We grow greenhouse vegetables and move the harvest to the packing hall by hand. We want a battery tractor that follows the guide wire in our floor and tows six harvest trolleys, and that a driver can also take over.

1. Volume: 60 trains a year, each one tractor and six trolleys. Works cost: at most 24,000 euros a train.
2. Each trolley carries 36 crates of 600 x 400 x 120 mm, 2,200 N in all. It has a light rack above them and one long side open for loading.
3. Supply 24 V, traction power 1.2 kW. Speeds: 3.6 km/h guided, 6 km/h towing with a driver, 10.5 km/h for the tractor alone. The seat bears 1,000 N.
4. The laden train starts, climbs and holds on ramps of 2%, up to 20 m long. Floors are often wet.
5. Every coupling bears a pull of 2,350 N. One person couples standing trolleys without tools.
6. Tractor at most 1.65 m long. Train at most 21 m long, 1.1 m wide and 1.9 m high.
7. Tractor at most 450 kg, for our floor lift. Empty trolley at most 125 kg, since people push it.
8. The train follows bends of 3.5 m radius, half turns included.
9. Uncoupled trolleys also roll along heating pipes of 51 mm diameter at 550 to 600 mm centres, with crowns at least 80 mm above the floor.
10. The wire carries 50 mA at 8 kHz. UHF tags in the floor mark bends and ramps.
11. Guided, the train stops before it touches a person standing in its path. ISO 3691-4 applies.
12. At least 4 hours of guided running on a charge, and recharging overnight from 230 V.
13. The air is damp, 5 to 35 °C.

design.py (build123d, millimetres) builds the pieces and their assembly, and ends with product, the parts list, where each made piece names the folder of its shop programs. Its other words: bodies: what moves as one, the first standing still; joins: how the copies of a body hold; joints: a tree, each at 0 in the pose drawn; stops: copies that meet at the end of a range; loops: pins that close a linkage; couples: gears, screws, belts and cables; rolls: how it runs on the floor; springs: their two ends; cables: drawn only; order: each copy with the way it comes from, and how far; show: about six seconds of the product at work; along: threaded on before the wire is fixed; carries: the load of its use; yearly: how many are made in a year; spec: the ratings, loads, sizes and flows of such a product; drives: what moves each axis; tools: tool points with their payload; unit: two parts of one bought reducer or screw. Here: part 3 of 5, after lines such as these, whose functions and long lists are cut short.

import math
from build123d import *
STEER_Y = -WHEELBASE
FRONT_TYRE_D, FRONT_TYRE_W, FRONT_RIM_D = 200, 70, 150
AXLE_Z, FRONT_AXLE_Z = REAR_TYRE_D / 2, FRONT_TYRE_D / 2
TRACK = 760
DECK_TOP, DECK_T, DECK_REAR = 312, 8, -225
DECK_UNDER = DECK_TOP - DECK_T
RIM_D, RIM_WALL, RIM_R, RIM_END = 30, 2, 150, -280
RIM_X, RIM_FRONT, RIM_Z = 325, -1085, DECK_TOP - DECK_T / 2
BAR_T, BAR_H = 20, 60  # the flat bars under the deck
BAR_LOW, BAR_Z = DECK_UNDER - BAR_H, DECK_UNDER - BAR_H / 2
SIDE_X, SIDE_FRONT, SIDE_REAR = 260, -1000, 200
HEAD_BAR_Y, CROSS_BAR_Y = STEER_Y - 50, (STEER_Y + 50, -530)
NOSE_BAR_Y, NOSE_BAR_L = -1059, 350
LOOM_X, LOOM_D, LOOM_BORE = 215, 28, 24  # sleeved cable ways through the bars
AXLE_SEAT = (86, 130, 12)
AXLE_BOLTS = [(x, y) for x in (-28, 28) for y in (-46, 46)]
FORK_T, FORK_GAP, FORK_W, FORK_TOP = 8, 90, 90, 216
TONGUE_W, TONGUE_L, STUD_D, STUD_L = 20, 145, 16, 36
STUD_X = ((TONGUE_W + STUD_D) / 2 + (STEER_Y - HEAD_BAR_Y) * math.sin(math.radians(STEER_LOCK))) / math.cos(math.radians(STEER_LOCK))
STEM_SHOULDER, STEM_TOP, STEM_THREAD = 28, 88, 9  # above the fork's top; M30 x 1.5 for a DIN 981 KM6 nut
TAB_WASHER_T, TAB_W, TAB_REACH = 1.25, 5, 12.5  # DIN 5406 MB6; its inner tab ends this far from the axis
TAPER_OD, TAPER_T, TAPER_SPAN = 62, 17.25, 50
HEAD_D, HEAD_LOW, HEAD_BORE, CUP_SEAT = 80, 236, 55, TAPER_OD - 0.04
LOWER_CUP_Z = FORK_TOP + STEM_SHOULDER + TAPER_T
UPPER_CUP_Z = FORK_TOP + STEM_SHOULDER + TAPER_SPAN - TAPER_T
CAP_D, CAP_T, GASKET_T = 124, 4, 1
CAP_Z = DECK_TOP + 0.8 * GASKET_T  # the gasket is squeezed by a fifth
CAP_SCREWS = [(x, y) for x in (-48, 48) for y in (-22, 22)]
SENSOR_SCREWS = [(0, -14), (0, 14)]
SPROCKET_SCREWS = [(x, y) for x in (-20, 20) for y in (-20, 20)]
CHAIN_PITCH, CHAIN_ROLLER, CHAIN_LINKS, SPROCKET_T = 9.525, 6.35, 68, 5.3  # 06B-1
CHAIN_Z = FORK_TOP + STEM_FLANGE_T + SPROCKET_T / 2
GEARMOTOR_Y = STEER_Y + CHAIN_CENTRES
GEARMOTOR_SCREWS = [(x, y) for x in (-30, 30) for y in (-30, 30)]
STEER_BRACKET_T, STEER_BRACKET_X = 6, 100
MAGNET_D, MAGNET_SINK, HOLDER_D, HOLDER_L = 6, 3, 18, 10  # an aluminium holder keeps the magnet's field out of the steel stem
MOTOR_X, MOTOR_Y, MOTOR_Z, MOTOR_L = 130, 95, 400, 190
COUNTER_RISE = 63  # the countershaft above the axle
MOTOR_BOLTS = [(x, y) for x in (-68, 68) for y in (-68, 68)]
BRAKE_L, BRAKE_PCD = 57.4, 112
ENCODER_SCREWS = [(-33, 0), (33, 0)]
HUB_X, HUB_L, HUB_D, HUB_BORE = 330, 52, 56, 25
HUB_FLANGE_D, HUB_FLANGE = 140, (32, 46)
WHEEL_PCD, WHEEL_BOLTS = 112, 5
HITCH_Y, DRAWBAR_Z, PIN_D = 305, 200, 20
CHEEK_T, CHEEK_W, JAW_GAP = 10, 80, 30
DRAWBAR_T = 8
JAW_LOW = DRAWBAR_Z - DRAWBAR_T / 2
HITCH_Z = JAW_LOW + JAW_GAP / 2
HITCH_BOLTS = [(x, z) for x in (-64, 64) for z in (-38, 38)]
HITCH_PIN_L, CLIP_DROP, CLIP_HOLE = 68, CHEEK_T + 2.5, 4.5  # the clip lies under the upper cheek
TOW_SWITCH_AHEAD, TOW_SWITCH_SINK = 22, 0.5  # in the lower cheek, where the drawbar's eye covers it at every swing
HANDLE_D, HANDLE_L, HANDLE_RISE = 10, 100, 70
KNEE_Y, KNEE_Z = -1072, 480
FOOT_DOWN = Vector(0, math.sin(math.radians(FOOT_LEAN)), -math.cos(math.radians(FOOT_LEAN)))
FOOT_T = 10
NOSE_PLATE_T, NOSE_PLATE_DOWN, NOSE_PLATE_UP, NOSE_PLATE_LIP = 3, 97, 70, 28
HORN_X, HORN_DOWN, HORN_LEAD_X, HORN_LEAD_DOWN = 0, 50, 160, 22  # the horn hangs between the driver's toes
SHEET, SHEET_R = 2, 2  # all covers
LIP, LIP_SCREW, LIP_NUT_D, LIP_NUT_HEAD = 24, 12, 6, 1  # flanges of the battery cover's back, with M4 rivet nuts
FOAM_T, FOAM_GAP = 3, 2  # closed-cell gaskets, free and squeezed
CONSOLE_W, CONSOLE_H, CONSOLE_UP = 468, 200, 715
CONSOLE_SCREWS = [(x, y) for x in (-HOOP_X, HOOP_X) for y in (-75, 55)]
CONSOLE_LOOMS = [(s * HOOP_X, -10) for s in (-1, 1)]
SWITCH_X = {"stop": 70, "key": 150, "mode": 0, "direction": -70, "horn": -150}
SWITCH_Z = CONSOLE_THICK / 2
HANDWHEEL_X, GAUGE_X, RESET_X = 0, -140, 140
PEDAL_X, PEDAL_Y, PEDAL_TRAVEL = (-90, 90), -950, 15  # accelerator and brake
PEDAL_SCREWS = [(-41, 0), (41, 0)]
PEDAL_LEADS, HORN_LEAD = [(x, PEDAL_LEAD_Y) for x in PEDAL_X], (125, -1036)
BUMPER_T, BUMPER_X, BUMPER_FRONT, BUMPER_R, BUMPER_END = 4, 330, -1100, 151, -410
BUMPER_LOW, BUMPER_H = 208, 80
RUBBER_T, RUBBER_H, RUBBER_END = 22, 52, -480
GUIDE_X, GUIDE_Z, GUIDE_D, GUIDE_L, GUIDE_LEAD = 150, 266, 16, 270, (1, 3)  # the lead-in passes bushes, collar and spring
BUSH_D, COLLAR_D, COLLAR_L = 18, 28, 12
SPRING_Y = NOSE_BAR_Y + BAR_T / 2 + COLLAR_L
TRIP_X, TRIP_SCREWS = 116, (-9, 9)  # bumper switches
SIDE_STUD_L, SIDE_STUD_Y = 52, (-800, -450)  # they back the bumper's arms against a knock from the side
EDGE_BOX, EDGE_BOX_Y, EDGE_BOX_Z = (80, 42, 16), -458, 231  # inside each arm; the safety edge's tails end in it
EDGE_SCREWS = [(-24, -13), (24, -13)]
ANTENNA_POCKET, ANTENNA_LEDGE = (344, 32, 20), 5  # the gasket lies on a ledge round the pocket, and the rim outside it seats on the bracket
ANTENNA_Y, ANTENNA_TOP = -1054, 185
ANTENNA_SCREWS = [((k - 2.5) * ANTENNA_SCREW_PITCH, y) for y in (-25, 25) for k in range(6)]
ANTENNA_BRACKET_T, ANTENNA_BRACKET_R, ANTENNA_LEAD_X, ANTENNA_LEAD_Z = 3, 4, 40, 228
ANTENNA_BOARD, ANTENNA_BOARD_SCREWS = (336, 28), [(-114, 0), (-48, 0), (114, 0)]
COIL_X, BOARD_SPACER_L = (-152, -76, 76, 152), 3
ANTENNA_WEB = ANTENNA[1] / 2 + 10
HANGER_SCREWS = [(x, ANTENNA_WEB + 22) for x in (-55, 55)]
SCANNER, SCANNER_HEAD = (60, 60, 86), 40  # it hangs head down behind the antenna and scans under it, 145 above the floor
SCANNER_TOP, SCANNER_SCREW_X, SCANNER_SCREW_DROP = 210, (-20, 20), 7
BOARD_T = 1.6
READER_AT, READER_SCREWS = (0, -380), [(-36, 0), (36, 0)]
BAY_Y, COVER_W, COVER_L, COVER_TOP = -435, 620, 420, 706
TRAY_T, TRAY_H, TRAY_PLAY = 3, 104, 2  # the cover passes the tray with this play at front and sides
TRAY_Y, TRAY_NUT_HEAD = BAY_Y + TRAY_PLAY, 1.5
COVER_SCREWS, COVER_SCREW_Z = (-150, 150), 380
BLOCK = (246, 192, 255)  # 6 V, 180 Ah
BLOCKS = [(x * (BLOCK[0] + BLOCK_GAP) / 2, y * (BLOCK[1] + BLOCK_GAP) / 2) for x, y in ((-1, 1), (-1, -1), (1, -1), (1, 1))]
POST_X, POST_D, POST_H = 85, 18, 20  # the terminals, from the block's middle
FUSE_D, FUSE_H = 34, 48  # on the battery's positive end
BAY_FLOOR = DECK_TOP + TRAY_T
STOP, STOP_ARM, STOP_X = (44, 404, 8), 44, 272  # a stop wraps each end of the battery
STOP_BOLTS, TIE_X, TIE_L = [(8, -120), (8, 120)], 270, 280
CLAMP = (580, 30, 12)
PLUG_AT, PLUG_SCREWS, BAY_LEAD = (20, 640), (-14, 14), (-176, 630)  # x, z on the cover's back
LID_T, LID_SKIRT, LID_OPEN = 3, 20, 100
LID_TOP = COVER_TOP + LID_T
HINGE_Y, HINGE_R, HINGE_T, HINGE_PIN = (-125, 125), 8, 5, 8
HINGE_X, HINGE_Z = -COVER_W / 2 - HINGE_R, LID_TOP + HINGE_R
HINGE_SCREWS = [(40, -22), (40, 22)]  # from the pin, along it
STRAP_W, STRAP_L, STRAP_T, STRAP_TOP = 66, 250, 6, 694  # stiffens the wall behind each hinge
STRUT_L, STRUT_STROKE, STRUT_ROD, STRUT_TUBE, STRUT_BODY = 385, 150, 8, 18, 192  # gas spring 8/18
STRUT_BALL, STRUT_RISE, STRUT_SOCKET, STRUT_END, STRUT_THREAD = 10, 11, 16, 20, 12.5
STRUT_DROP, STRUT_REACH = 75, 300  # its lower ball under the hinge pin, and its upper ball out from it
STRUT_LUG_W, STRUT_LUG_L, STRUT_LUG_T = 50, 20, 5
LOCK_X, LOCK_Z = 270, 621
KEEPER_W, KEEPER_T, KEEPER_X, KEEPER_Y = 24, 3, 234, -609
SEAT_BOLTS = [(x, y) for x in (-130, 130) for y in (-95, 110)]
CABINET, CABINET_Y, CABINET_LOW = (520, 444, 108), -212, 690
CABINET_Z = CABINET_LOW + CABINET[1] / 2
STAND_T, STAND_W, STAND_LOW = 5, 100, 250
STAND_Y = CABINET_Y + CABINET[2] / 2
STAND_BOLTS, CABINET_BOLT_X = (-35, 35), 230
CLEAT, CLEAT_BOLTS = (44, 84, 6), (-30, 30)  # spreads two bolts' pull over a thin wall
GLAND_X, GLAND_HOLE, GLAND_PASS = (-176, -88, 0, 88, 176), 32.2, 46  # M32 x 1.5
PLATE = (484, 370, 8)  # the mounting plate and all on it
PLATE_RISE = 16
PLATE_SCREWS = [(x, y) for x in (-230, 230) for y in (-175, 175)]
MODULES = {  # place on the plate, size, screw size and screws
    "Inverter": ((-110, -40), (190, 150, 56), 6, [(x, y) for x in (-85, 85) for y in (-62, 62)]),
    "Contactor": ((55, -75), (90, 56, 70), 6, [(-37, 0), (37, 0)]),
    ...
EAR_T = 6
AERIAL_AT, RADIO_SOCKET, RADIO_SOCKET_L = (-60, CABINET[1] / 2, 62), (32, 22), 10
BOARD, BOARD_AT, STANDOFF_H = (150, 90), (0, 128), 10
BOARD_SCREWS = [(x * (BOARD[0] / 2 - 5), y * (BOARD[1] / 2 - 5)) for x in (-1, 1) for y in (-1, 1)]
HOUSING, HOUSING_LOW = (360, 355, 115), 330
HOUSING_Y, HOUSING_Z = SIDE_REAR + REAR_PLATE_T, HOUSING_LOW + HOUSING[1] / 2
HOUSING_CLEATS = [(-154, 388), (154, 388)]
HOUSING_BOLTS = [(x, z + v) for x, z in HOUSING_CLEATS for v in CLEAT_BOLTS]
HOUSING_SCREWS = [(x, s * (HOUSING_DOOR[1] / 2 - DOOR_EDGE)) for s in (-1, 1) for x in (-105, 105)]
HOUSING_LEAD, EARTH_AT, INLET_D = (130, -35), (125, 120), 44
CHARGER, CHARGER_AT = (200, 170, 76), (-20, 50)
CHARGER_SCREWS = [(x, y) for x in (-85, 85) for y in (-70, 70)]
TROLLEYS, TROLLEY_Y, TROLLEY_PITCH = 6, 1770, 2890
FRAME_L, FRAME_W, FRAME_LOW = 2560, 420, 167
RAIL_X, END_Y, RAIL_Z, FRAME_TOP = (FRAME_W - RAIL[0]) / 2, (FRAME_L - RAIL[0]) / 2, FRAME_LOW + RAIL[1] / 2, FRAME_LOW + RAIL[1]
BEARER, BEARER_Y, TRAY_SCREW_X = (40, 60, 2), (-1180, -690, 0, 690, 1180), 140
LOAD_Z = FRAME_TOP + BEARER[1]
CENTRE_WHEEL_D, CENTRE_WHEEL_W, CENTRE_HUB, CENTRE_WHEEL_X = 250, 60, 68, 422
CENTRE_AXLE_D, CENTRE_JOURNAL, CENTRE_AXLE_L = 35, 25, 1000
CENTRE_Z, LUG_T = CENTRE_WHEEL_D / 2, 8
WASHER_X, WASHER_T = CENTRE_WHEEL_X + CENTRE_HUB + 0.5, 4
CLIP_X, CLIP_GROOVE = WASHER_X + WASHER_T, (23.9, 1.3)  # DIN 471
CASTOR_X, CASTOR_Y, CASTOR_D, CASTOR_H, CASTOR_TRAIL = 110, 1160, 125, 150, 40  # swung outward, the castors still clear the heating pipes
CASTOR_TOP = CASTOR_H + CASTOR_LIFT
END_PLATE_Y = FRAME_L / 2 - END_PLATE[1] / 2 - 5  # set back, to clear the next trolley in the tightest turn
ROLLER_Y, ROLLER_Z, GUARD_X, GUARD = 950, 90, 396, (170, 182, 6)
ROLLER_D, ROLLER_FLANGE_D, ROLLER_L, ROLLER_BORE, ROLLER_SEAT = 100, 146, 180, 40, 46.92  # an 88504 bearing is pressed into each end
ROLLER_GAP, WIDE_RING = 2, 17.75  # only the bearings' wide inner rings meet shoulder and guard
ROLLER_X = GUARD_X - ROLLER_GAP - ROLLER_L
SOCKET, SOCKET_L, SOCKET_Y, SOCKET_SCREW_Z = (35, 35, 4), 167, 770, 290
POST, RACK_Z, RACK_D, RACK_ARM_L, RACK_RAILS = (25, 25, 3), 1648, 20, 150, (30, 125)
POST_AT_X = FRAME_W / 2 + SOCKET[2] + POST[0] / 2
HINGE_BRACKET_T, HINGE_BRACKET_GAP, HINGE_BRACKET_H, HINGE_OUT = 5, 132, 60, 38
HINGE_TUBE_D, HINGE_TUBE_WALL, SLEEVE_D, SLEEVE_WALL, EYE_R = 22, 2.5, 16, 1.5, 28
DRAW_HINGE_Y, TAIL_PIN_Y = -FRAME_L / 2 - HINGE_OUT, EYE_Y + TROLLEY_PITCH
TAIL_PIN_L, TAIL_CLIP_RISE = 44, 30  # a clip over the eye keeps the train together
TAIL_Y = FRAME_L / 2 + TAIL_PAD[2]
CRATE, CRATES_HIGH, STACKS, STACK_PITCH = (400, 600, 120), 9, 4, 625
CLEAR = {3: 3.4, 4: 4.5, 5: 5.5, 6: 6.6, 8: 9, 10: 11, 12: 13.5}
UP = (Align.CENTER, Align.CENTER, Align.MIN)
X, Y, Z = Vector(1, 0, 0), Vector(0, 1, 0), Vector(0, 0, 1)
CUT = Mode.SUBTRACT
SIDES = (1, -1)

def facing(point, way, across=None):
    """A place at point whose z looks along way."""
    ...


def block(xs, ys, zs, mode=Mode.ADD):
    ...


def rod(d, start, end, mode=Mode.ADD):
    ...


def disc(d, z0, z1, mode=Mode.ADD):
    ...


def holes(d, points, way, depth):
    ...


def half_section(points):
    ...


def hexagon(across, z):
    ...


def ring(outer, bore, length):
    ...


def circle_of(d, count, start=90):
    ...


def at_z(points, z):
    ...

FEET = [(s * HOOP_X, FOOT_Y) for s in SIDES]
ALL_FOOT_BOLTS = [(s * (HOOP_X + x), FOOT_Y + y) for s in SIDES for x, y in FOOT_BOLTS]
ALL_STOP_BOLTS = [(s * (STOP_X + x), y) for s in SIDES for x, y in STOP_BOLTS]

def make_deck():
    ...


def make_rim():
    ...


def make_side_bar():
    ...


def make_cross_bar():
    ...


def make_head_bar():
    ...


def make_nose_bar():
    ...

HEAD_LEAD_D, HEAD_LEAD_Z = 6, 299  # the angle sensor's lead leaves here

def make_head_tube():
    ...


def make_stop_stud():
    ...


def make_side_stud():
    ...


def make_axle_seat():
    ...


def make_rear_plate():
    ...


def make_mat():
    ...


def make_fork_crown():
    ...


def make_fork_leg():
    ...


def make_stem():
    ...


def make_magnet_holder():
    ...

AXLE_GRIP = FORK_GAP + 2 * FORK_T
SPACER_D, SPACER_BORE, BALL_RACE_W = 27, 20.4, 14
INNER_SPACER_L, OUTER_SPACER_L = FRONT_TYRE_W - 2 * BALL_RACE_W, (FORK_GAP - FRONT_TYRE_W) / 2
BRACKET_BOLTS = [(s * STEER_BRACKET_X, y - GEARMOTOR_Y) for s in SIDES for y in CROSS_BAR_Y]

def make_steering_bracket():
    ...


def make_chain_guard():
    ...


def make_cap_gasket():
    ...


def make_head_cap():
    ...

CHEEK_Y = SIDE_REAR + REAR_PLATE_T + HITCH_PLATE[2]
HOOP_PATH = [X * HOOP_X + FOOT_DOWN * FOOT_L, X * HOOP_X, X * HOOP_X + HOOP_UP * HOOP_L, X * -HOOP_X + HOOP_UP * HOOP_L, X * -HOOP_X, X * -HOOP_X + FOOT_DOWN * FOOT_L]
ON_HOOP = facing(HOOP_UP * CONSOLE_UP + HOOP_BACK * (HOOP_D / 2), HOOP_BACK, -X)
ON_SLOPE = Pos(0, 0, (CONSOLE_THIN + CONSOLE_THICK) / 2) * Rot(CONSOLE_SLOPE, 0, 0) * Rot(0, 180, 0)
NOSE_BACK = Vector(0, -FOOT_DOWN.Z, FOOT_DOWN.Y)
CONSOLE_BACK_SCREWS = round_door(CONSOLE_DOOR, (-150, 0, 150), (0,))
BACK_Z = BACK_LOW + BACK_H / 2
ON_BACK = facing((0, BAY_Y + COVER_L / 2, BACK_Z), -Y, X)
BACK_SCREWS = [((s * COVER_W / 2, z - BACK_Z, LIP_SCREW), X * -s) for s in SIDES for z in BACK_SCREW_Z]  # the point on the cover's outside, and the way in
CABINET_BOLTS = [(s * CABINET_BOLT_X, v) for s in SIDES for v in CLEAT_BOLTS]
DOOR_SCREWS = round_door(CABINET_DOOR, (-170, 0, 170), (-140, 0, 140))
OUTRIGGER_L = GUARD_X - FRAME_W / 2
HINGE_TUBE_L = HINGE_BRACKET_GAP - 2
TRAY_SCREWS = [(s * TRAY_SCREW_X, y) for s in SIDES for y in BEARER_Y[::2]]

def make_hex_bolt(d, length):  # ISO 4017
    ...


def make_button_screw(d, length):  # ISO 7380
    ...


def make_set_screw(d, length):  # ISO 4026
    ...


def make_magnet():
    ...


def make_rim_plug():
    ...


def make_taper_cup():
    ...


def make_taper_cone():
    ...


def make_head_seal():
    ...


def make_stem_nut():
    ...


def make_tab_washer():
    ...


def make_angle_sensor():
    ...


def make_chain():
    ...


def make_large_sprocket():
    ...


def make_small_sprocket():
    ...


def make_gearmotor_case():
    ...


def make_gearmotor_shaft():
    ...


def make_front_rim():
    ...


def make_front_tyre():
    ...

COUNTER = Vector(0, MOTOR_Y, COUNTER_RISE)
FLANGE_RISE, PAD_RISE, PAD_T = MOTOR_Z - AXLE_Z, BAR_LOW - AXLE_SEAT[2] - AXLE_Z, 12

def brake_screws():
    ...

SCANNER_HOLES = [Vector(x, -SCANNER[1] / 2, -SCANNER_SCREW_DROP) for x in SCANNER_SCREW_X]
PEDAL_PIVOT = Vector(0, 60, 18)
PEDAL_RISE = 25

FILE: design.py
def make_handwheel():
    with BuildPart() as wheel:
        disc(28, 8, 36)
        with BuildSketch(Plane.XZ):
            with Locations((62, 32)):
                RectangleRounded(16, 18, 5)
        revolve(axis=Axis.Z)
        with Locations((0, 0, 32)), PolarLocations(35, 3, 90):
            Box(46, 14, 6)
        with Locations((0, 62, 40)):
            Cylinder(2.5, 4, align=UP)
        rod(20, (0, 62, 43), (0, 62, 76))
        fillet(edges().sort_by(Axis.Z)[-1], 8)
        disc(10, 8, 26, CUT)
        holes(5, [(0, 0, 16)], X, 20)
    return wheel.part


def make_battery():
    with BuildPart() as battery:
        w, d, h = BLOCK
        Box(w - 4, d - 4, h - 24, align=UP)
        block((-w / 2, w / 2), (-d / 2, d / 2), (h - 24, h))
        block((-w / 2, w / 2), (-d / 2, d / 2), (0, 14))
        fillet(edges().filter_by(Axis.Z), 6)
        for x in (-50, 0, 50):
            rod(24, (x, 0, h), (x, 0, h + 8))  # valves
        for s in SIDES:
            rod(POST_D, (s * POST_X, 0, h), (s * POST_X, 0, h + POST_H))
            holes(8, [(s * POST_X, 0, h + POST_H)], -Z, 14)
            block((-20, 20), (s * 50, s * 58), (h, h + POST_H))  # lifting eyes
            holes(12, [(0, s * 50, h + POST_H / 2)], Y * s, 8)
    return battery.part


def make_terminal_cap():  # the lead's lug and its bolt lie under it
    with BuildPart() as cap:
        grip = 0.97 * POST_D / 2
        revolve(half_section([(grip, -POST_H), (13, -POST_H), (13, 2), (8, 8), (5, 8), (5, 0), (grip, 0)]), Axis.Z)
    return cap.part


def make_battery_fuse():
    with BuildPart() as fuse:
        disc(FUSE_D, 1 - POST_H, FUSE_H)
        fillet(edges().sort_by(Axis.Z)[-1], 4)
        disc(POST_D + 2, -POST_H, 0, CUT)
        disc(8, -12, 0)
    return fuse.part


def make_battery_plug():
    with BuildPart() as plug:
        Box(110, 54, 26, align=UP)
        block((-1, 1), (-27, 27), (24, 26), CUT)
        holes(CLEAR[4], [(0, v, 0) for v in PLUG_SCREWS], Z, 26)
        holes(9, [(0, v, 26) for v in PLUG_SCREWS], -Z, 20)
    return plug.part


def make_hinge_leaf():
    with BuildPart() as leaf:
        block((HINGE_R - HINGE_T, HINGE_R), (-35, 35), (-52, -HINGE_R - 1))
        for s in SIDES:
            block((HINGE_R - HINGE_T, HINGE_R), (s * 18, s * 35), (-HINGE_R - 1, 0))
            rod(2 * HINGE_R + 0.2, Y * s * 18, Y * s * 35)
            with Locations(Rot(0, -LID_OPEN, 0)):
                block((0, 18), (s * 18, s * 35), (HINGE_T - HINGE_R, 4))  # the stop
        rod(HINGE_PIN, Y * -18, Y * 18)
        holes(CLEAR[5], [(0, v, -u) for u, v in HINGE_SCREWS], X, HINGE_R)
    return leaf.part


def make_hinge_flap():
    with BuildPart() as flap:
        block((HINGE_R + 1, 52), (-35, 35), (-HINGE_R, HINGE_T - HINGE_R))
        block((0, HINGE_R + 1), (-17.8, 17.8), (-HINGE_R, HINGE_T - HINGE_R))
        rod(2 * HINGE_R - 0.2, Y * -17.8, Y * 17.8)
        rod(HINGE_PIN + 0.1, Y * -18, Y * 18, CUT)
        holes(CLEAR[5], [(u, v, 0) for u, v in HINGE_SCREWS], -Z, HINGE_R)
    return flap.part


def make_ball_stud():
    with BuildPart() as stud:
        extrude(hexagon(8, 0), amount=4)
        disc(5.4, 0, STRUT_RISE)
        disc(6, -STRUT_THREAD, 0)
        with Locations((0, 0, STRUT_RISE)):
            Sphere(STRUT_BALL / 2)
    return stud.part


def ball_socket(x, way):
    """A socket over x that opens toward -z, with its shank pointing along way."""
    with BuildPart() as socket:
        rod(STRUT_SOCKET, (x, 0, STRUT_RISE - 0.3 * STRUT_BALL), (x, 0, STRUT_RISE + 0.7 * STRUT_BALL))
        fillet(edges().sort_by(Axis.Z)[-1], 0.15 * STRUT_BALL)
        rod(STRUT_BALL, (x + way * 0.4 * STRUT_SOCKET, 0, STRUT_RISE), (x + way * STRUT_END, 0, STRUT_RISE))
        with Locations((x, 0, STRUT_RISE)):
            Sphere(STRUT_BALL / 2 + 0.1, mode=CUT)
    return socket.part


def make_gas_spring_tube():
    mouth = Vector(STRUT_END + STRUT_BODY, 0, STRUT_RISE)
    with BuildPart() as tube:
        rod(STRUT_TUBE, mouth - X * STRUT_BODY, mouth)
        fillet(faces().sort_by(Axis.X)[0].edges(), 0.2 * STRUT_TUBE)
        fillet(faces().sort_by(Axis.X)[-1].edges(), 0.1 * STRUT_TUBE)
        with Locations(facing(mouth - X * 0.6 * STRUT_TUBE, X)):
            Torus(STRUT_TUBE / 2 + 0.6, 1.2, mode=CUT)  # the groove rolled in to hold the rod's guide
        rod(STRUT_ROD + 0.2, mouth - X * (STRUT_BODY - 6), mouth, CUT)
        add(ball_socket(0, 1))
    return tube.part


def make_gas_spring_rod():
    with BuildPart() as piston:
        rod(STRUT_ROD, (STRUT_END + STRUT_STROKE + 8, 0, STRUT_RISE), (STRUT_L - STRUT_END, 0, STRUT_RISE))
        add(ball_socket(STRUT_L, -1))
    return piston.part


def make_o_ring(bore, cord):
    with BuildPart() as o_ring:
        Torus((bore + cord) / 2, cord / 2)
    return o_ring.part


def make_lock_body():
    with BuildPart() as body:
        with BuildSketch():
            RectangleRounded(62, 34, 5)
        extrude(amount=3)
        disc(19, -20, 0)
        disc(12.1, -20, 3, CUT)
        disc(15, 1, 3, CUT)
    return body.part


def make_lock_plug():
    with BuildPart() as plug:
        disc(12, -23, 1.1)
        disc(14.8, 1.1, 3.5)
        block((-3, 3), (-3, 3), (-25.5, -23))
        block((-0.8, 0.8), (-4, 4), (-4, 3.5), CUT)
        disc(4, -25.5, -16, CUT)
    return plug.part


def make_lock_cam():
    with BuildPart() as cam:
        with BuildSketch(Plane.XY.offset(-25.5)):
            with Locations((-18, 0)):
                SlotCenterToCenter(36, 16)
            Rectangle(6, 6, mode=CUT)
        extrude(amount=2.5)
    return cam.part


def module(name):
    """The flanged case of a bought electrical unit."""
    _, (w, h, d), screw, screws = MODULES[name]
    inner = min(abs(x) for x, _ in screws) - screw - 1
    with BuildSketch() as flange:
        RectangleRounded(w, h, 4)
    extrude(flange.sketch, amount=EAR_T)
    block((-inner, inner), (-h / 2, h / 2), (EAR_T, d))
    holes(CLEAR[screw], at_z(screws, 0), Z, EAR_T)


STUD_H, PLUG_ROW = 12, 8
POWER_STUDS = {"Inverter": {"U": (-60, -56), "V": (-30, -56), "W": (0, -56), "B-": (30, -56), "B+": (60, -56)},
               "Contactor": {"in": (16, -12), "out": (-16, -12)}, "Main fuse": {"in": (26, 0), "out": (-26, 0), "charger": (-26, 20), "control": (0, 20), "steering": (26, 20)}}


def make_power_unit(name):
    with BuildPart() as unit:
        module(name)
        top = MODULES[name][1][2]
        for x, y in POWER_STUDS[name].values():
            rod(8, (x, y, top), (x, y, top + STUD_H))
        if name == "Inverter":
            block((-30, 30), (40, 62), (top, top + 14))  # signal plug
        if name == "Main fuse":
            block((-16, 16), (-10, 10), (top, top + 8))
    return unit.part


def make_signal_unit(name):
    with BuildPart() as unit:
        module(name)
        _, (w, h, d), _, _ = MODULES[name]
        block((-24, 24), (-h / 2 + 2, -h / 2 + 14), (d, d + 10))  # plug
        if name == "Safety relay":
            block((-24, 24), (-h / 2 + 2, -h / 2 + 14), (d, d + 10 + PLUG_ROW))  # its second row
            block((-24, 24), (h / 2 - 14, h / 2 - 2), (d, d + 10))  # second plug
        if name == "Radio":
            rod(8, (*RADIO_SOCKET, d), (*RADIO_SOCKET, d + RADIO_SOCKET_L))  # SMA socket
        for y in range(-8, 16, 8):
            block((-22, 22), (y, y + 3), (d - 2, d), CUT)
    return unit.part


INLET_TOP = HOUSING[2] + 10


def make_charger():
    w, h, d = CHARGER
    with BuildPart() as charger:
        Box(w, h, d, align=UP)
        for x in range(-88, 90, 16):
            if abs(x) > 28:
                block((x - 5, x + 5), (-h / 2, h / 2), (d - 16, d), CUT)
        disc(INLET_D, d, INLET_TOP)
        disc(INLET_D - 8, INLET_TOP - 20, INLET_TOP, CUT)
        for x, y in circle_of(19, 3):
            rod(4.8, (x, y, INLET_TOP - 20), (x, y, INLET_TOP - 3))  # live, neutral and earth
        holes(5, at_z(CHARGER_SCREWS, 0), Z, 12)
    return charger.part


def make_inlet_cap():
    with BuildPart() as cap:
        disc(INLET_D + 6, -10, 3)
        fillet(edges().sort_by(Axis.Z)[-1], 2)
        disc(0.97 * INLET_D, -10, 0, CUT)
    return cap.part


# ======== Bought parts of the trolleys
CENTRE_RIM_D = 198

def make_wheel_centre():
    with BuildPart() as centre:
        disc(CENTRE_RIM_D, 8, CENTRE_HUB - 8)
        holes(CENTRE_RIM_D - 14, [(0, 0, 0), (0, 0, CENTRE_HUB / 2 + 3)], Z, CENTRE_HUB / 2 - 3)
        with PolarLocations(55, 6):
            Box(76, 10, CENTRE_HUB - 10, align=UP)
        block((-100, 100), (-100, 100), (0, 8), CUT)
        disc(51, 0, CENTRE_HUB)
        holes(44, at_z(circle_of(124, 6, 30), 0), Z, CENTRE_HUB)
        disc(CENTRE_JOURNAL, 0, CENTRE_HUB, CUT)
    return centre.part


def make_wheel_tread():
    with BuildPart() as tread:
        with BuildSketch(Plane.XZ):
            with Locations((CENTRE_RIM_D / 2, CENTRE_HUB / 2)):
                Rectangle((CENTRE_WHEEL_D - CENTRE_RIM_D) / 2, CENTRE_WHEEL_W, align=(Align.MIN, Align.CENTER))
            fillet(vertices().group_by(Axis.X)[-1], 12)
        revolve(axis=Axis.Z)
    return tread.part


CASTOR_AXLE = Vector(0, CASTOR_TRAIL, CASTOR_D / 2 - CASTOR_H)


def make_castor_head():
    with BuildPart() as head:
        revolve(half_section([(0, 25), (5, 25), (6, 24), (6, 0), (23, 0), (25, -2), (25, -5), (6, -5), (6, -7.9), (8.5, -7.9), (8.5, -9.9), (0, -9.9)]), Axis.Z)
    return head.part


def make_castor_fork():
    with BuildPart() as fork:
        disc(50, -7.7, -5.2)
        with BuildSketch(Plane.YZ.offset(18), Plane.YZ.offset(-20.5)):
            Polygon((-17, -5.2), (CASTOR_AXLE.Y - 10, CASTOR_AXLE.Z - 9), (CASTOR_AXLE.Y + 10, CASTOR_AXLE.Z - 9), (CASTOR_AXLE.Y + 12, CASTOR_AXLE.Z + 4), (17, -5.2), align=None)
        extrude(amount=2.5, dir=X)
        rod(8, CASTOR_AXLE - X * 24, CASTOR_AXLE + X * 24)
        disc(12.2, -8, -5, CUT)
    return fork.part


def make_castor_wheel():
    r = CASTOR_D / 2
    with BuildPart() as wheel:
        half = [(4.1, 17.8), (9, 17.8), (9, 8), (46, 8), (46, 16), (r - 5, 16), (r, 10)]
        revolve(half_section(half + [(u, -z) for u, z in half[::-1]]), Axis.Z)
    return wheel.part


def make_crate_stack():
    w, length, h = CRATE
    levels = [k * h for k in range(CRATES_HIGH)]
    with BuildPart() as stack:
        with BuildSketch():
            RectangleRounded(w, length, 14)
        extrude(amount=CRATES_HIGH * h)
        with Locations((0, 0, 12), *[(0, 0, z + 12) for z in levels[1:]]):
            Box(w - 24, length - 24, h - 4, align=UP, mode=CUT)
        Box(w - 60, length - 40, 8, align=UP, mode=CUT)
        with BuildSketch(*[Plane.XY.offset(z) for z in levels[1:]]):  # the seam where each crate stands on the next
            Rectangle(w, length)
            RectangleRounded(w - 8, length - 8, 10, mode=CUT)
        extrude(amount=5, mode=CUT)
        for turn, reach, across, panels in ((0, w, length, 5), (90, length, w, 3)):
            sides = [Rot(0, 0, turn + a) * Pos(reach / 2, 0, z) for a in (0, 180) for z in levels]
            step = (across - 130) / panels
            with Locations(*[side * Pos(0, 0, h - 13) for side in sides]):
                Box(30, across - 150, 26, mode=CUT)  # the lowered side
            with Locations(*[side * Pos(0, (k - (panels - 1) / 2) * step, 48) for side in sides for k in range(panels)]):
                Box(14, step - 8, 62, mode=CUT)
    return stack.part


# ======== Where each copy stands
def upright(points, z, way=Z):
    return [facing((x, y, z), way) for x, y in points]


def about(points, x, y):
    return [(x + u, y + v) for u, v in points]


def on(place, points, z, way=Z):
    return [place * p for p in upright(points, z, way)]


STEER = Pos(0, STEER_Y, 0)
FRONT_WHEEL = facing((0, STEER_Y, FRONT_AXLE_Z), X, Z)
GEARMOTOR = Pos(0, GEARMOTOR_Y, BAR_LOW)
AXLE = Pos(0, 0, AXLE_Z)
AXLE_ENDS = [facing((0, 0, AXLE_Z), X * s, Z) for s in SIDES]
COUNTERSHAFT = facing(COUNTER + Z * AXLE_Z, X, Z)
MOTOR = Pos(MOTOR_X, MOTOR_Y, MOTOR_Z)
BRAKE = MOTOR * Pos(0, 0, MOTOR_L)
ENCODER = BRAKE * Pos(0, 0, BRAKE_L)
KNEE = Pos(0, KNEE_Y, KNEE_Z)
CONSOLE = KNEE * ON_HOOP
CONSOLE_BACK = CONSOLE * ON_SLOPE
ON_TOP = {name: CONSOLE * facing((x, CONSOLE_H / 2, SWITCH_Z), Y, X) for name, x in SWITCH_X.items()}
LAMP = CONSOLE * facing((0, 0, 0), -Z)
HANDWHEEL, GAUGE, RESET = [CONSOLE_BACK * facing((x, 0, 0), -Z, X) for x in (HANDWHEEL_X, GAUGE_X, RESET_X)]
HORN = KNEE * facing(X * HORN_X + FOOT_DOWN * HORN_DOWN + NOSE_BACK * (NOSE_PLATE_T / 2), NOSE_BACK, X)
ON_NOSE = KNEE * facing(FOOT_DOWN * HORN_LEAD_DOWN, NOSE_BACK, X)
PEDALS = [Pos(x, PEDAL_Y, DECK_TOP) for x in PEDAL_X]
GUIDES = [facing((s * GUIDE_X, 0, GUIDE_Z), Y, X) for s in SIDES]
TRIPS = [facing((s * TRIP_X, NOSE_BAR_Y + BAR_T / 2, GUIDE_Z), Y, X) for s in SIDES]
ANTENNA_AT = Pos(0, ANTENNA_Y, ANTENNA_TOP)
ANTENNA_BOARD_AT = ANTENNA_AT * Pos(0, 0, BOARD_SPACER_L - ANTENNA_POCKET[2])
WEB_BACK = ANTENNA_Y + ANTENNA_WEB + ANTENNA_BRACKET_T / 2
SCANNER_AT = Pos(0, WEB_BACK + SCANNER[1] / 2, SCANNER_TOP)
EDGE_BOXES = [facing((s * (BUMPER_X - BUMPER_T), EDGE_BOX_Y, EDGE_BOX_Z), X * s, Y * s) for s in SIDES]
READER = facing((*READER_AT, DECK_UNDER), -Z, X)
BAY, TRAY = Pos(0, BAY_Y, DECK_TOP), Pos(0, TRAY_Y, DECK_TOP)
POSTS = {(k + 1, s): TRAY * Pos(x + s * POST_X, y, TRAY_T + BLOCK[2] + POST_H) for k, (x, y) in enumerate(BLOCKS) for s in SIDES}  # by block and side
FUSED_POST = (4, -1)
PLUG = ON_BACK * Pos(PLUG_AT[0], PLUG_AT[1] - BACK_Z, SHEET)
HINGES = [Pos(HINGE_X, BAY_Y + y, HINGE_Z) for y in HINGE_Y]
STRUT_LUGS = [facing((SHEET + STRAP_T - COVER_W / 2, BAY_Y + HINGE_Y[0] + STRUT_LUG_T / 2, HINGE_Z - STRUT_DROP), -Y, -Z),
              facing((HINGE_X + STRUT_REACH, BAY_Y + HINGE_Y[0] + STRUT_LUG_T / 2, COVER_TOP), -Y, -X)]
STRUT_EYES = [lug * Pos(0, STRUT_LUG_L, STRUT_LUG_T) for lug in STRUT_LUGS]
STRUT_FOOT, STRUT_HEAD = [eye.position - Y * STRUT_RISE for eye in STRUT_EYES]
STRUT_SHUT = STRUT_HEAD - STRUT_FOOT
STRUT_OPEN = HINGES[0].position + (STRUT_HEAD - HINGES[0].position).rotate(Axis.Y, -LID_OPEN) - STRUT_FOOT
LOCK = facing((LOCK_X, BAY_Y - COVER_L / 2, LOCK_Z), -Y, X)
CABINET_AT = facing((0, CABINET_Y, CABINET_Z), Y, -X)
AERIAL = CABINET_AT * facing(AERIAL_AT, Y)
DOOR = CABINET_AT * Pos(0, 0, CABINET[2]) * Rot(0, 180, 0)
PANEL = CABINET_AT * Pos(0, PLATE_RISE, SHEET + PLATE[2])
UNIT_AT = {name: PANEL * Pos(*row[0]) for name, row in MODULES.items()}
BOARD_PLACE = PANEL * Pos(*BOARD_AT, STANDOFF_H)
HOUSING_AT = facing((0, HOUSING_Y, HOUSING_Z), Y, -X)
REAR_COVER = HOUSING_AT * Pos(0, 0, HOUSING[2]) * Rot(0, 180, 0)
CHARGER_PLACE = HOUSING_AT * Pos(*CHARGER_AT, SHEET)
BACK_FIXINGS = [ON_BACK * facing(point, -way) for point, way in BACK_SCREWS]
COVER_FIXINGS = [facing((s * COVER_W / 2, BAY_Y + y, COVER_SCREW_Z), X * s) for s in SIDES for y in COVER_SCREWS]
GLANDS = [*upright([(x, STAND_Y) for x in GLAND_X], CABINET_LOW, -Z), ON_BACK * Pos(BAY_LEAD[0], BAY_LEAD[1] - BACK_Z, SHEET), HOUSING_AT * facing((*HOUSING_LEAD, 0), -Z)]
TOW_SWITCH = facing((0, HITCH_Y - TOW_SWITCH_AHEAD, JAW_LOW - TOW_SWITCH_SINK), -Z, X)
PIN_TOP = JAW_LOW + JAW_GAP + CHEEK_T
CLAMP_TOP = BAY_FLOOR + BLOCK[2] + CLAMP[2]
STEM_AT = STEER * Pos(0, 0, FORK_TOP)
CUPS = [STEER * facing((0, 0, LOWER_CUP_Z), -Z), STEER * Pos(0, 0, UPPER_CUP_Z)]
RACES = [FRONT_WHEEL * Pos(0, 0, z) for z in (INNER_SPACER_L / 2, -FRONT_TYRE_W / 2)]


def along(places, z):
    return [place * Pos(0, 0, z) for place in places]


def unit_screws(d):
    return [p for name, row in MODULES.items() if row[2] == d for p in on(UNIT_AT[name], row[3], EAR_T)]


AT = {
    "Deck": [STEER * Pos(0, 0, DECK_UNDER)],
    "Rim": [Pos(0, RIM_FRONT, RIM_Z)],
    "Rim plug": [facing((s * RIM_X, RIM_END, RIM_Z), Y) for s in SIDES],
    "Side bar": [Pos(s * SIDE_X, 0, BAR_Z) * Rot(0, 0, 90) for s in SIDES],
    "Cross bar": [Pos(0, y, BAR_Z) for y in CROSS_BAR_Y],
    "Head bar": [Pos(0, HEAD_BAR_Y, BAR_Z)],
    "Nose bar": [Pos(0, NOSE_BAR_Y, BAR_Z)],
    "Head tube": [STEER * Pos(0, 0, HEAD_LOW)],
    "Stop stud": [Pos(s * STUD_X, HEAD_BAR_Y, BAR_LOW - STUD_L) for s in SIDES],
    "Side stud": [facing((s * (SIDE_X + BAR_T / 2), y, GUIDE_Z), X * s) for s in SIDES for y in SIDE_STUD_Y],
    "Loom sleeve": [facing((s * LOOM_X, y - BAR_T / 2, BAR_Z), Y) for y in (*CROSS_BAR_Y, HEAD_BAR_Y) for s in SIDES],
    "Lead sleeve": [STEER * facing((-HEAD_D / 2, 0, HEAD_LEAD_Z), X)],
    "Axle seat": [Pos(s * SIDE_X, 0, BAR_LOW - AXLE_SEAT[2]) for s in SIDES],
    "Rear plate": [facing((0, SIDE_REAR, HITCH_Z), Y, -X)],
    "Mat": [STEER * Pos(0, 0, DECK_TOP)],
    "Fork crown": [STEM_AT], "Stem": [STEM_AT],
    "Fork leg": [STEM_AT * facing((s * FORK_GAP / 2, 0, -FORK_T), X * s, Y * -s) for s in SIDES],
    "Taper cup": CUPS, "Taper cone": CUPS,
    "Head seal": [STEER * Pos(0, 0, HEAD_LOW)],
    "Tab washer": along([STEM_AT], STEM_SHOULDER + TAPER_SPAN), "Stem nut": along([STEM_AT], STEM_SHOULDER + TAPER_SPAN + TAB_WASHER_T),
    "Magnet holder": [STEM_AT * Pos(0, 0, STEM_TOP)], "Magnet": [STEM_AT * Pos(0, 0, STEM_TOP - MAGNET_SINK)],
    "Angle sensor": [STEER * Pos(0, 0, DECK_TOP)], "Cap gasket": [STEER * Pos(0, 0, DECK_TOP)], "Head cap": [STEER * Pos(0, 0, CAP_Z)],
    "Sensor screw": on(STEER, SENSOR_SCREWS, CAP_Z + CAP_T),
    "Cap screw": on(STEER, CAP_SCREWS, CAP_Z + CAP_T),
    "Large sprocket": [STEER * Pos(0, 0, CHAIN_Z)], "Chain": [STEER * Pos(0, 0, CHAIN_Z)],
    "Sprocket screw": on(STEER, SPROCKET_SCREWS, CHAIN_Z + SPROCKET_T / 2),
    "Small sprocket": [Pos(0, GEARMOTOR_Y, CHAIN_Z)],
    "Sprocket set screw": [facing((7.5 + 8, GEARMOTOR_Y, CHAIN_Z - 13), X)],
    "Gearmotor case": [GEARMOTOR], "Gearmotor shaft": [GEARMOTOR],
    "Steering bracket": along([GEARMOTOR], -STEER_BRACKET_T), "Chain guard": along([GEARMOTOR], -STEER_BRACKET_T),
    "Gearmotor screw": on(GEARMOTOR, GEARMOTOR_SCREWS, -STEER_BRACKET_T, -Z),
    "Bracket bolt": on(GEARMOTOR, BRACKET_BOLTS, -STEER_BRACKET_T - SHEET, -Z),
    "Front rim": [FRONT_WHEEL], "Front tyre": [FRONT_WHEEL],
    "Wheel bearing outer": RACES, "Wheel bearing inner": RACES,
    "Inner spacer": along([FRONT_WHEEL], -INNER_SPACER_L / 2),
    "Outer spacer": [FRONT_WHEEL * Pos(0, 0, z) for z in (FRONT_TYRE_W / 2, -FORK_GAP / 2)],
    "Front axle": [facing((AXLE_GRIP / 2, STEER_Y, FRONT_AXLE_Z), -X, Y)],
    "Axle washer": [facing((-AXLE_GRIP / 2, STEER_Y, FRONT_AXLE_Z), -X)],
    "Axle nut": [facing((-AXLE_GRIP / 2 - 3, STEER_Y, FRONT_AXLE_Z), -X)],
    "Transaxle case": [AXLE], "Differential": AXLE_ENDS[:1], "Half shaft": AXLE_ENDS, "Countershaft": [COUNTERSHAFT],
    "Input shaft": [Pos(MOTOR_X, MOTOR_Y, AXLE_Z + COUNTER_RISE)],
    "Differential bearing": along(AXLE_ENDS, 64), "Half shaft bearing": along(AXLE_ENDS, 309), "Half shaft seal": along(AXLE_ENDS, 322),
    "Countershaft bearing": [COUNTERSHAFT * Pos(0, 0, z) for z in (-8, 176)],
    "Input bearing": [MOTOR * Pos(0, 0, z) for z in (-60, -25)],
    "Axle bolt": [p for s in SIDES for p in upright(about(AXLE_BOLTS, s * SIDE_X, 0), AXLE_Z + PAD_RISE - PAD_T, -Z)],
    "Motor case": [MOTOR], "Motor stator": [MOTOR], "Motor rotor": [MOTOR],
    "Motor bearing": [MOTOR * Pos(0, 0, z) for z in (8, MOTOR_L - 22)],
    "Motor bolt": on(MOTOR, MOTOR_BOLTS, 12),
    "Brake body": [BRAKE], "Brake disc": [BRAKE], "Brake screw": on(BRAKE, brake_screws(), BRAKE_L),
    "Encoder body": [ENCODER], "Encoder disc": [ENCODER], "Encoder screw": on(ENCODER, ENCODER_SCREWS, EAR_T),
    "Key": along(AXLE_ENDS, HUB_X + HUB_L / 2 - 1), "Hub": along(AXLE_ENDS, HUB_X),
    "Hub washer": along(AXLE_ENDS, HUB_X + HUB_L), "Hub nut": along(AXLE_ENDS, HUB_X + HUB_L + 3),
    "Rear rim": along(AXLE_ENDS, TRACK / 2), "Rear tyre": along(AXLE_ENDS, TRACK / 2),
    "Wheel bolt": [p for end in AXLE_ENDS for p in on(end, circle_of(WHEEL_PCD, WHEEL_BOLTS), HUB_X + HUB_FLANGE[1] + 6)],
    "Hitch plate": [facing((0, HOUSING_Y, HITCH_Z), Y, -X)],
    "Hitch cheek": [Pos(0, CHEEK_Y, JAW_LOW + JAW_GAP)], "Switch cheek": [Pos(0, CHEEK_Y, JAW_LOW - CHEEK_T)],
    "Tow switch": [TOW_SWITCH], "Tow switch nut": along([TOW_SWITCH], CHEEK_T - TOW_SWITCH_SINK),
    "Hitch bolt": [facing((x, CHEEK_Y, HITCH_Z + z), Y) for x, z in HITCH_BOLTS],
    "Hitch pin": [Pos(0, HITCH_Y, PIN_TOP)], "Pin handle": [facing((0, HITCH_Y, PIN_TOP + HANDLE_RISE), X)], "Pin clip": [Pos(0, HITCH_Y, PIN_TOP - CLIP_DROP)],
    "Hoop": [KNEE], "Nose plate": [KNEE],
    "Hoop foot": [facing((x, y, DECK_TOP + FOOT_T / 2), Z * s, X * s) for (x, y), s in zip(FEET, SIDES)],
    "Hoop bush": [KNEE * facing(end, FOOT_DOWN) for end in (HOOP_PATH[0], HOOP_PATH[-1])],
    "Foot bolt": upright(ALL_FOOT_BOLTS, DECK_TOP + FOOT_T),
    "Horn": [HORN], "Horn screw": on(HORN, [(0, 0)], -NOSE_PLATE_T, -Z),
    "Console shell": [CONSOLE], "Console back": [CONSOLE_BACK],
    "Console gasket": along([CONSOLE_BACK], SHEET), "Console frame": along([CONSOLE_BACK], SHEET + FOAM_GAP),
    "Rivet nut": on(CONSOLE, CONSOLE_SCREWS, 0, -Z), "Tray nut": along(COVER_FIXINGS, -SHEET - TRAY_PLAY),
    "Lip nut": along(BACK_FIXINGS, -SHEET - LIP_NUT_HEAD),
    "Cable bush": [ON_NOSE * Pos(HORN_LEAD_X, 0, NOSE_PLATE_T / 2), facing((ANTENNA_LEAD_X, WEB_BACK, ANTENNA_LEAD_Z), Y), facing((0, BAY_Y, COVER_TOP), -Z)],
    "Long bush": on(CONSOLE, CONSOLE_LOOMS, SHEET) + upright([*PEDAL_LEADS, HORN_LEAD], DECK_TOP),
    "Console screw": on(CONSOLE, CONSOLE_SCREWS, SHEET),
    "Console back screw": on(CONSOLE_BACK, CONSOLE_BACK_SCREWS, 0, -Z),
    "Stop button": [ON_TOP["stop"]], "Key switch": [ON_TOP["key"]], "Selector": [ON_TOP["mode"], ON_TOP["direction"]], "Horn button": [ON_TOP["horn"]], "Reset button": [RESET],
    "Lamp": [LAMP], "Gauge": [GAUGE], "Hand encoder": [HANDWHEEL], "Hand shaft": [HANDWHEEL], "Handwheel": [HANDWHEEL],
    "Handwheel set screw": [HANDWHEEL * facing((5 + 8, 0, 16), X)],
    "Panel nut": [p * facing((0, 0, -SHEET), -Z) for p in (*ON_TOP.values(), LAMP, GAUGE, HANDWHEEL, RESET)],
    "Pedal base": PEDALS, "Pedal treadle": [pedal * Pos(PEDAL_PIVOT) * Rot(-PEDAL_RISE, 0, 0) for pedal in PEDALS],
    "Pedal screw": [p for pedal in PEDALS for p in on(pedal, PEDAL_SCREWS, EAR_T)],
    "Bumper strip": [Pos(0, BUMPER_FRONT, BUMPER_LOW)],
    "Bumper rubber": [Pos(0, BUMPER_FRONT, BUMPER_LOW + BUMPER_H - RUBBER_H / 2)],
    "Guide rod": along(GUIDES, BUMPER_FRONT + BUMPER_T),
    "Guide bush": along(GUIDES, NOSE_BAR_Y - BAR_T / 2) + along(GUIDES, HEAD_BAR_Y - BAR_T / 2),
    "Collar": along(GUIDES, SPRING_Y - COLLAR_L), "Bumper spring": along(GUIDES, SPRING_Y),
    "Collar screw": [facing((s * GUIDE_X, SPRING_Y - COLLAR_L / 2, GUIDE_Z - COLLAR_D / 2), -Z) for s in SIDES],
    "Bumper screw": [facing((s * GUIDE_X, BUMPER_FRONT, GUIDE_Z), -Y) for s in SIDES],
    "Edge box": EDGE_BOXES, "Edge screw": [p for box in EDGE_BOXES for p in on(box, EDGE_SCREWS, BUMPER_T)],
    "Bumper switch": TRIPS, "Switch screw": [p for trip in TRIPS for p in on(trip, [(x, 0) for x in TRIP_SCREWS], 12)],
    "Antenna bracket": [ANTENNA_AT], "Antenna gasket": along([ANTENNA_AT], -FOAM_T), "Antenna housing": [ANTENNA_AT], "Antenna board": [ANTENNA_BOARD_AT],
    "Antenna gland": on(ANTENNA_AT, [(ANTENNA_LEAD_X, 0)], ANTENNA_BRACKET_T), "Antenna gland nut": on(ANTENNA_AT, [(ANTENNA_LEAD_X, 0)], 0, -Z),
    "Board spacer": on(ANTENNA_BOARD_AT, ANTENNA_BOARD_SCREWS, -BOARD_SPACER_L), "Antenna board screw": on(ANTENNA_BOARD_AT, ANTENNA_BOARD_SCREWS, BOARD_T),
    "Obstacle sensor": [SCANNER_AT], "Obstacle sensor screw": [SCANNER_AT * facing(p - Y * ANTENNA_BRACKET_T, -Y) for p in SCANNER_HOLES],
    "Antenna screw": on(ANTENNA_AT, ANTENNA_SCREWS, ANTENNA_BRACKET_T),
    "Hanger screw": upright(about(HANGER_SCREWS, 0, ANTENNA_Y), DECK_UNDER - ANTENNA_BRACKET_T, -Z),
    "Tag reader": [READER], "Reader screw": on(READER, READER_SCREWS, 24),
    "Battery tray": [TRAY], "Cover": [BAY], "Cover back": [ON_BACK],
    "Battery stop": [Pos(s * STOP_X, TRAY_Y, BAY_FLOOR) * Rot(0, 0, 90 - 90 * s) for s in SIDES],
    "Stop bolt": on(TRAY, ALL_STOP_BOLTS, TRAY_T + STOP[2]),
    "Battery": on(TRAY, BLOCKS, TRAY_T),
    "Battery fuse": [POSTS[FUSED_POST]], "Terminal cap": [place for key, place in POSTS.items() if key != FUSED_POST],
    "Tie rod": upright([(s * TIE_X, TRAY_Y) for s in SIDES], BAY_FLOOR + TIE_L),
    "Clamp bar": [Pos(0, TRAY_Y, CLAMP_TOP - CLAMP[2] / 2)],
    "Tie nut": upright([(s * TIE_X, TRAY_Y) for s in SIDES], CLAMP_TOP),
    "Cover screw": COVER_FIXINGS, "Cover back screw": BACK_FIXINGS,
    "Battery plug": [PLUG], "Plug screw": on(PLUG, [(0, v) for v in PLUG_SCREWS], 6), "Plug nut": on(PLUG, [(0, v) for v in PLUG_SCREWS], -SHEET, -Z),
    "Lid": [Pos(0, BAY_Y, COVER_TOP)], "Keeper": [Pos(KEEPER_X, KEEPER_Y, COVER_TOP)],
    "Seat": [Pos(0, BAY_Y, LID_TOP)], "Seat bolt": upright(about(SEAT_BOLTS, 0, BAY_Y), COVER_TOP, -Z),
    "Hinge leaf": HINGES, "Hinge flap": HINGES,
    "Leaf screw": [h * facing((HINGE_R - HINGE_T, v, -u), -X) for h in HINGES for u, v in HINGE_SCREWS],
    "Flap screw": [p for h in HINGES for p in on(h, HINGE_SCREWS, HINGE_T - HINGE_R)],
    "Hinge strap": [facing((SHEET - COVER_W / 2, BAY_Y + y, STRAP_TOP), X, -Y) for y in HINGE_Y],
    "Flap nut": [p for h in HINGES for p in on(h, HINGE_SCREWS, -HINGE_R - LID_T, -Z)],
    "Strut lug": STRUT_LUGS, "Ball stud": STRUT_EYES, "Ball stud nut": [eye * facing((0, 0, -STRUT_LUG_T), -Z) for eye in STRUT_EYES],
    "Gas spring rod": [facing(STRUT_EYES[0].position, -Y, -STRUT_SHUT) * Pos(-STRUT_L, 0, 0)], "Gas spring tube": [facing(STRUT_EYES[1].position, -Y, -STRUT_SHUT)],
    "Lock body": [LOCK], "Lock plug": [LOCK], "Lock cam": [LOCK],
    "Lock nut": on(LOCK, [(0, 0)], -SHEET, -Z), "Cam screw": on(LOCK, [(0, 0)], -25.5, -Z),
    "Stand": [Pos(0, STAND_Y, CABINET_LOW)],
    "Stand bolt": [facing((s * (SIDE_X + BAR_T / 2 + STAND_T), STAND_Y + y, BAR_Z), X * s) for s in SIDES for y in STAND_BOLTS],
    "Cabinet": [CABINET_AT], "Cabinet door": [DOOR], "Cabinet gasket": along([DOOR], SHEET), "Cabinet frame": along([DOOR], SHEET + FOAM_GAP),
    "Cleat": [Pos(s * CABINET_BOLT_X, STAND_Y, CABINET_LOW + SHEET) for s in SIDES] + [facing((x, HOUSING_Y + SHEET, z), Y, X) for x, z in HOUSING_CLEATS],
    "Cabinet bolt": upright(about(CABINET_BOLTS, 0, STAND_Y), CABINET_LOW + SHEET + CLEAT[2]), "Cabinet nut": upright(about(CABINET_BOLTS, 0, STAND_Y), CABINET_LOW - STAND_T, -Z),
    "Aerial": [AERIAL], "Aerial nut": on(AERIAL, [(0, 0)], -SHEET, -Z),
    "Door screw": on(DOOR, DOOR_SCREWS, 0, -Z),
    "Mounting plate": along([PANEL], -PLATE[2]), "Plate screw": on(PANEL, PLATE_SCREWS, -PLATE[2] - SHEET, -Z),
    **{name: [place] for name, place in UNIT_AT.items()},
    "Power unit screw": unit_screws(6), "Signal unit screw": unit_screws(4),
    "Guidance board": [BOARD_PLACE], "Standoff": on(BOARD_PLACE, BOARD_SCREWS, -STANDOFF_H), "Board screw": on(BOARD_PLACE, BOARD_SCREWS, BOARD_T),
    "Cable gland": GLANDS, "Gland nut": [p * facing((0, 0, -SHEET), -Z) for p in GLANDS],
    "Rear housing": [HOUSING_AT], "Rear cover": [REAR_COVER],
    "Housing bolt": [facing((x, HOUSING_Y + SHEET + CLEAT[2], z), Y) for x, z in HOUSING_BOLTS],
    "Rear cover screw": on(REAR_COVER, HOUSING_SCREWS, 0, -Z),
    "Housing tab": [REAR_COVER * Pos(x, y, SHEET) * Rot(0, 0, 0 if y > 0 else 180) for x, y in HOUSING_SCREWS],
    "Earth screw": on(HOUSING_AT, [EARTH_AT], 0, -Z), "Earth nut": on(HOUSING_AT, [EARTH_AT], SHEET), "Inlet cap": along([CHARGER_PLACE], INLET_TOP),
    "Charger": [CHARGER_PLACE], "Charger screw": on(CHARGER_PLACE, CHARGER_SCREWS, -SHEET, -Z),
}

CORNERS = [(s, e) for e in (-1, 1) for s in SIDES]  # side, end
CENTRE_ENDS = [facing((0, 0, CENTRE_Z), X * s, Z) for s in SIDES]
CASTORS = [Pos(s * CASTOR_X, e * CASTOR_Y, CASTOR_TOP) for s, e in CORNERS]
ROLLER_ENDS = [facing((0, e * ROLLER_Y, ROLLER_Z), X * s, Y * s) for s, e in CORNERS]
ROLLER_RACES = [end * Pos(0, 0, ROLLER_X + z) for end in ROLLER_ENDS for z in (0, ROLLER_L - BALL_RACE_W)]
FRAME_ENDS = [Rot(0, 0, 180), Rot(0, 0, 0)]
DRAW_HINGE = facing((0, DRAW_HINGE_Y, DRAWBAR_Z), X)
ON_TROLLEY = {
    "Rail": [Pos(s * RAIL_X, 0, RAIL_Z) * Rot(0, 0, -90 * s) for s in SIDES],
    "Nose end": [FRAME_ENDS[0] * Pos(0, END_Y, RAIL_Z)], "Frame end": [Pos(0, END_Y, RAIL_Z)],
    "End plate": [end * Pos(0, END_PLATE_Y, CASTOR_TOP) for end in FRAME_ENDS],
    "Outrigger": [Pos(s * (GUARD_X - OUTRIGGER_L / 2), e * ROLLER_Y, RAIL_Z) for s, e in CORNERS],
    "Guard": along(ROLLER_ENDS, GUARD_X),
    "Bearer": [Pos(0, y, FRAME_TOP + BEARER[1] / 2) for y in BEARER_Y],
    "Bearer plug": [facing((s * FRAME_W / 2, y, FRAME_TOP + BEARER[1] / 2), X * s, Y) for y in BEARER_Y for s in SIDES],
    "Axle lug": [facing((s * FRAME_W / 2, 0, FRAME_TOP - 12), X * s, Y * -s) for s in SIDES],
    "Centre axle": CENTRE_ENDS[:1],

    "Socket": [facing(((FRAME_W + SOCKET[1]) / 2, e * SOCKET_Y, FRAME_LOW + SOCKET_L / 2), -X, Z) for e in (-1, 1)],
    "Weld nut": [facing((FRAME_W / 2 + SOCKET[1], e * SOCKET_Y, SOCKET_SCREW_Z), X) for e in (-1, 1)],
    "Hinge bracket": [facing((0, -FRAME_L / 2, DRAWBAR_Z), -Y, X)],
    "Tail pad": [facing((0, FRAME_L / 2, RAIL_Z), Y, X)], "Tail plate": [Pos(0, TAIL_Y, JAW_LOW - DRAWBAR_T)], "Tail pin": [Pos(0, TAIL_PIN_Y, JAW_LOW - DRAWBAR_T)],
    "Tail clip": [Pos(0, TAIL_PIN_Y, JAW_LOW - DRAWBAR_T + TAIL_CLIP_RISE)],
    "Wheel centre": along(CENTRE_ENDS, CENTRE_WHEEL_X), "Wheel tread": along(CENTRE_ENDS, CENTRE_WHEEL_X),
    "Wheel washer": along(CENTRE_ENDS, WASHER_X), "Circlip": along(CENTRE_ENDS, CLIP_X + 0.05),
    "Castor head": CASTORS, "Castor fork": CASTORS, "Castor wheel": [c * facing(CASTOR_AXLE, X) for c in CASTORS],
    "Roller axle": ROLLER_ENDS[::2], "Roller": along(ROLLER_ENDS, ROLLER_X), "Roller bolt": along(ROLLER_ENDS, GUARD_X + GUARD[2]),
    "Roller bearing outer": ROLLER_RACES, "Roller bearing inner": along(ROLLER_RACES, (BALL_RACE_W - WIDE_RING) / 2), "Creep ring": along(ROLLER_RACES, BALL_RACE_W / 2),
    "Hinge tube": along([DRAW_HINGE], -HINGE_TUBE_L / 2), "Hinge sleeve": along([DRAW_HINGE], -HINGE_BRACKET_GAP / 2),
    "Drawbar": [Pos(0, DRAW_HINGE_Y - HINGE_TUBE_D / 2, JAW_LOW) * Rot(0, 0, 180)],
    "Hinge bolt": along([DRAW_HINGE], HINGE_BRACKET_GAP / 2 + HINGE_BRACKET_T),
    "Hinge nut": [facing((-HINGE_BRACKET_GAP / 2 - HINGE_BRACKET_T, DRAW_HINGE_Y, DRAWBAR_Z), -X)],
    "Load tray": [Pos(0, 0, LOAD_Z)], "Tray screw": upright(TRAY_SCREWS, LOAD_Z + SHEET),
    "Post": [facing((POST_AT_X, e * SOCKET_Y, RACK_Z), Y, Z) for e in (-1, 1)],
    "Rack plug": upright([(POST_AT_X - RACK_ARM_L, e * SOCKET_Y) for e in (-1, 1)], RACK_Z, -X),
    "Post screw": [facing((POST_AT_X + POST[1] / 2 + 16, e * SOCKET_Y, SOCKET_SCREW_Z), X) for e in (-1, 1)],
    "Rack rail": [Pos(POST_AT_X - x, 0, RACK_Z) * Rot(0, 0, 90) for x in RACK_RAILS],
    "Rack arm": [facing((POST_AT_X, e * SOCKET_Y, RACK_Z), -Y, X) for e in (-1, 1)],
    "Rack gusset": [facing((POST_AT_X - POST[0] / 2, e * SOCKET_Y, RACK_Z - POST[0] / 2), -Y, -X) for e in (-1, 1)],
    "Push bar": [Pos(0, END_Y, FRAME_LOW)],  # at the tail only; two that meet in a bend could crush a hand
    "Crate stack": [Pos(0, (k - (STACKS - 1) / 2) * STACK_PITCH, LOAD_Z + SHEET) for k in range(STACKS)],
}
TRAIN = [Pos(0, TROLLEY_Y + k * TROLLEY_PITCH, 0) for k in range(TROLLEYS)]
AT |= {name: [trolley * place for trolley in TRAIN for place in places] for name, places in ON_TROLLEY.items()}


def placed(name, piece):
    return [place * piece for place in AT[name]]


if __name__ == "__main__":
    assembly = Compound(children=[
        *placed("Deck", make_deck()),  # Deck
        *placed("Rim", make_rim()),  # Rim
        *placed("Rim plug", make_rim_plug()),  # Rim plug
        *placed("Side bar", make_side_bar()),  # Side bar
        *placed("Cross bar", make_cross_bar()),  # Cross bar
        *placed("Head bar", make_head_bar()),  # Head bar
        *placed("Nose bar", make_nose_bar()),  # Nose bar
        *placed("Head tube", make_head_tube()),  # Head tube
        *placed("Stop stud", make_stop_stud()),  # Stop stud
        *placed("Side stud", make_side_stud()),  # Side stud
        *placed("Loom sleeve", ring(LOOM_D + 0.04, LOOM_BORE, BAR_T)),  # Loom sleeve
        *placed("Lead sleeve", ring(HEAD_LEAD_D + 0.04, 3, 6)),  # Lead sleeve
        *placed("Axle seat", make_axle_seat()),  # Axle seat
        *placed("Rear plate", make_rear_plate()),  # Rear plate
        *placed("Mat", make_mat()),  # Mat
        *placed("Fork crown", make_fork_crown()),  # Fork crown
        *placed("Stem", make_stem()),  # Stem
        *placed("Fork leg", make_fork_leg()),  # Fork leg
        *placed("Taper cup", make_taper_cup()),  # Taper cup
        *placed("Taper cone", make_taper_cone()),  # Taper cone
        *placed("Head seal", make_head_seal()),  # Head seal
        *placed("Tab washer", make_tab_washer()),  # Tab washer
        *placed("Stem nut", make_stem_nut()),  # Stem nut
        *placed("Magnet holder", make_magnet_holder()),  # Magnet holder
        *placed("Magnet", make_magnet()),  # Magnet
        *placed("Angle sensor", make_angle_sensor()),  # Angle sensor
        *placed("Cap gasket", make_cap_gasket()),  # Cap gasket
        *placed("Head cap", make_head_cap()),  # Head cap
        *placed("Sensor screw", make_button_screw(4, 10)),  # Sensor screw
        *placed("Cap screw", make_button_screw(5, 12)),  # Cap screw
        *placed("Large sprocket", make_large_sprocket()),  # Large sprocket
        *placed("Chain", make_chain()),  # Chain
        *placed("Sprocket screw", make_button_screw(6, 12)),  # Sprocket screw
        *placed("Small sprocket", make_small_sprocket()),  # Small sprocket
        *placed("Sprocket set screw", make_set_screw(5, 8)),  # Sprocket set screw
        *placed("Gearmotor case", make_gearmotor_case()),  # Gearmotor case
        *placed("Gearmotor shaft", make_gearmotor_shaft()),  # Gearmotor shaft
        *placed("Steering bracket", make_steering_bracket()),  # Steering bracket
        *placed("Chain guard", make_chain_guard()),  # Chain guard
        *placed("Gearmotor screw", make_button_screw(6, 16)),  # Gearmotor screw
        *placed("Bracket bolt", make_hex_bolt(8, 20)),  # Bracket bolt
        *placed("Front rim", make_front_rim()),  # Front rim
        *placed("Front tyre", make_front_tyre()),  # Front tyre
        *placed("Wheel bearing outer", ring(47, 29, BALL_RACE_W)),  # Wheel bearing outer
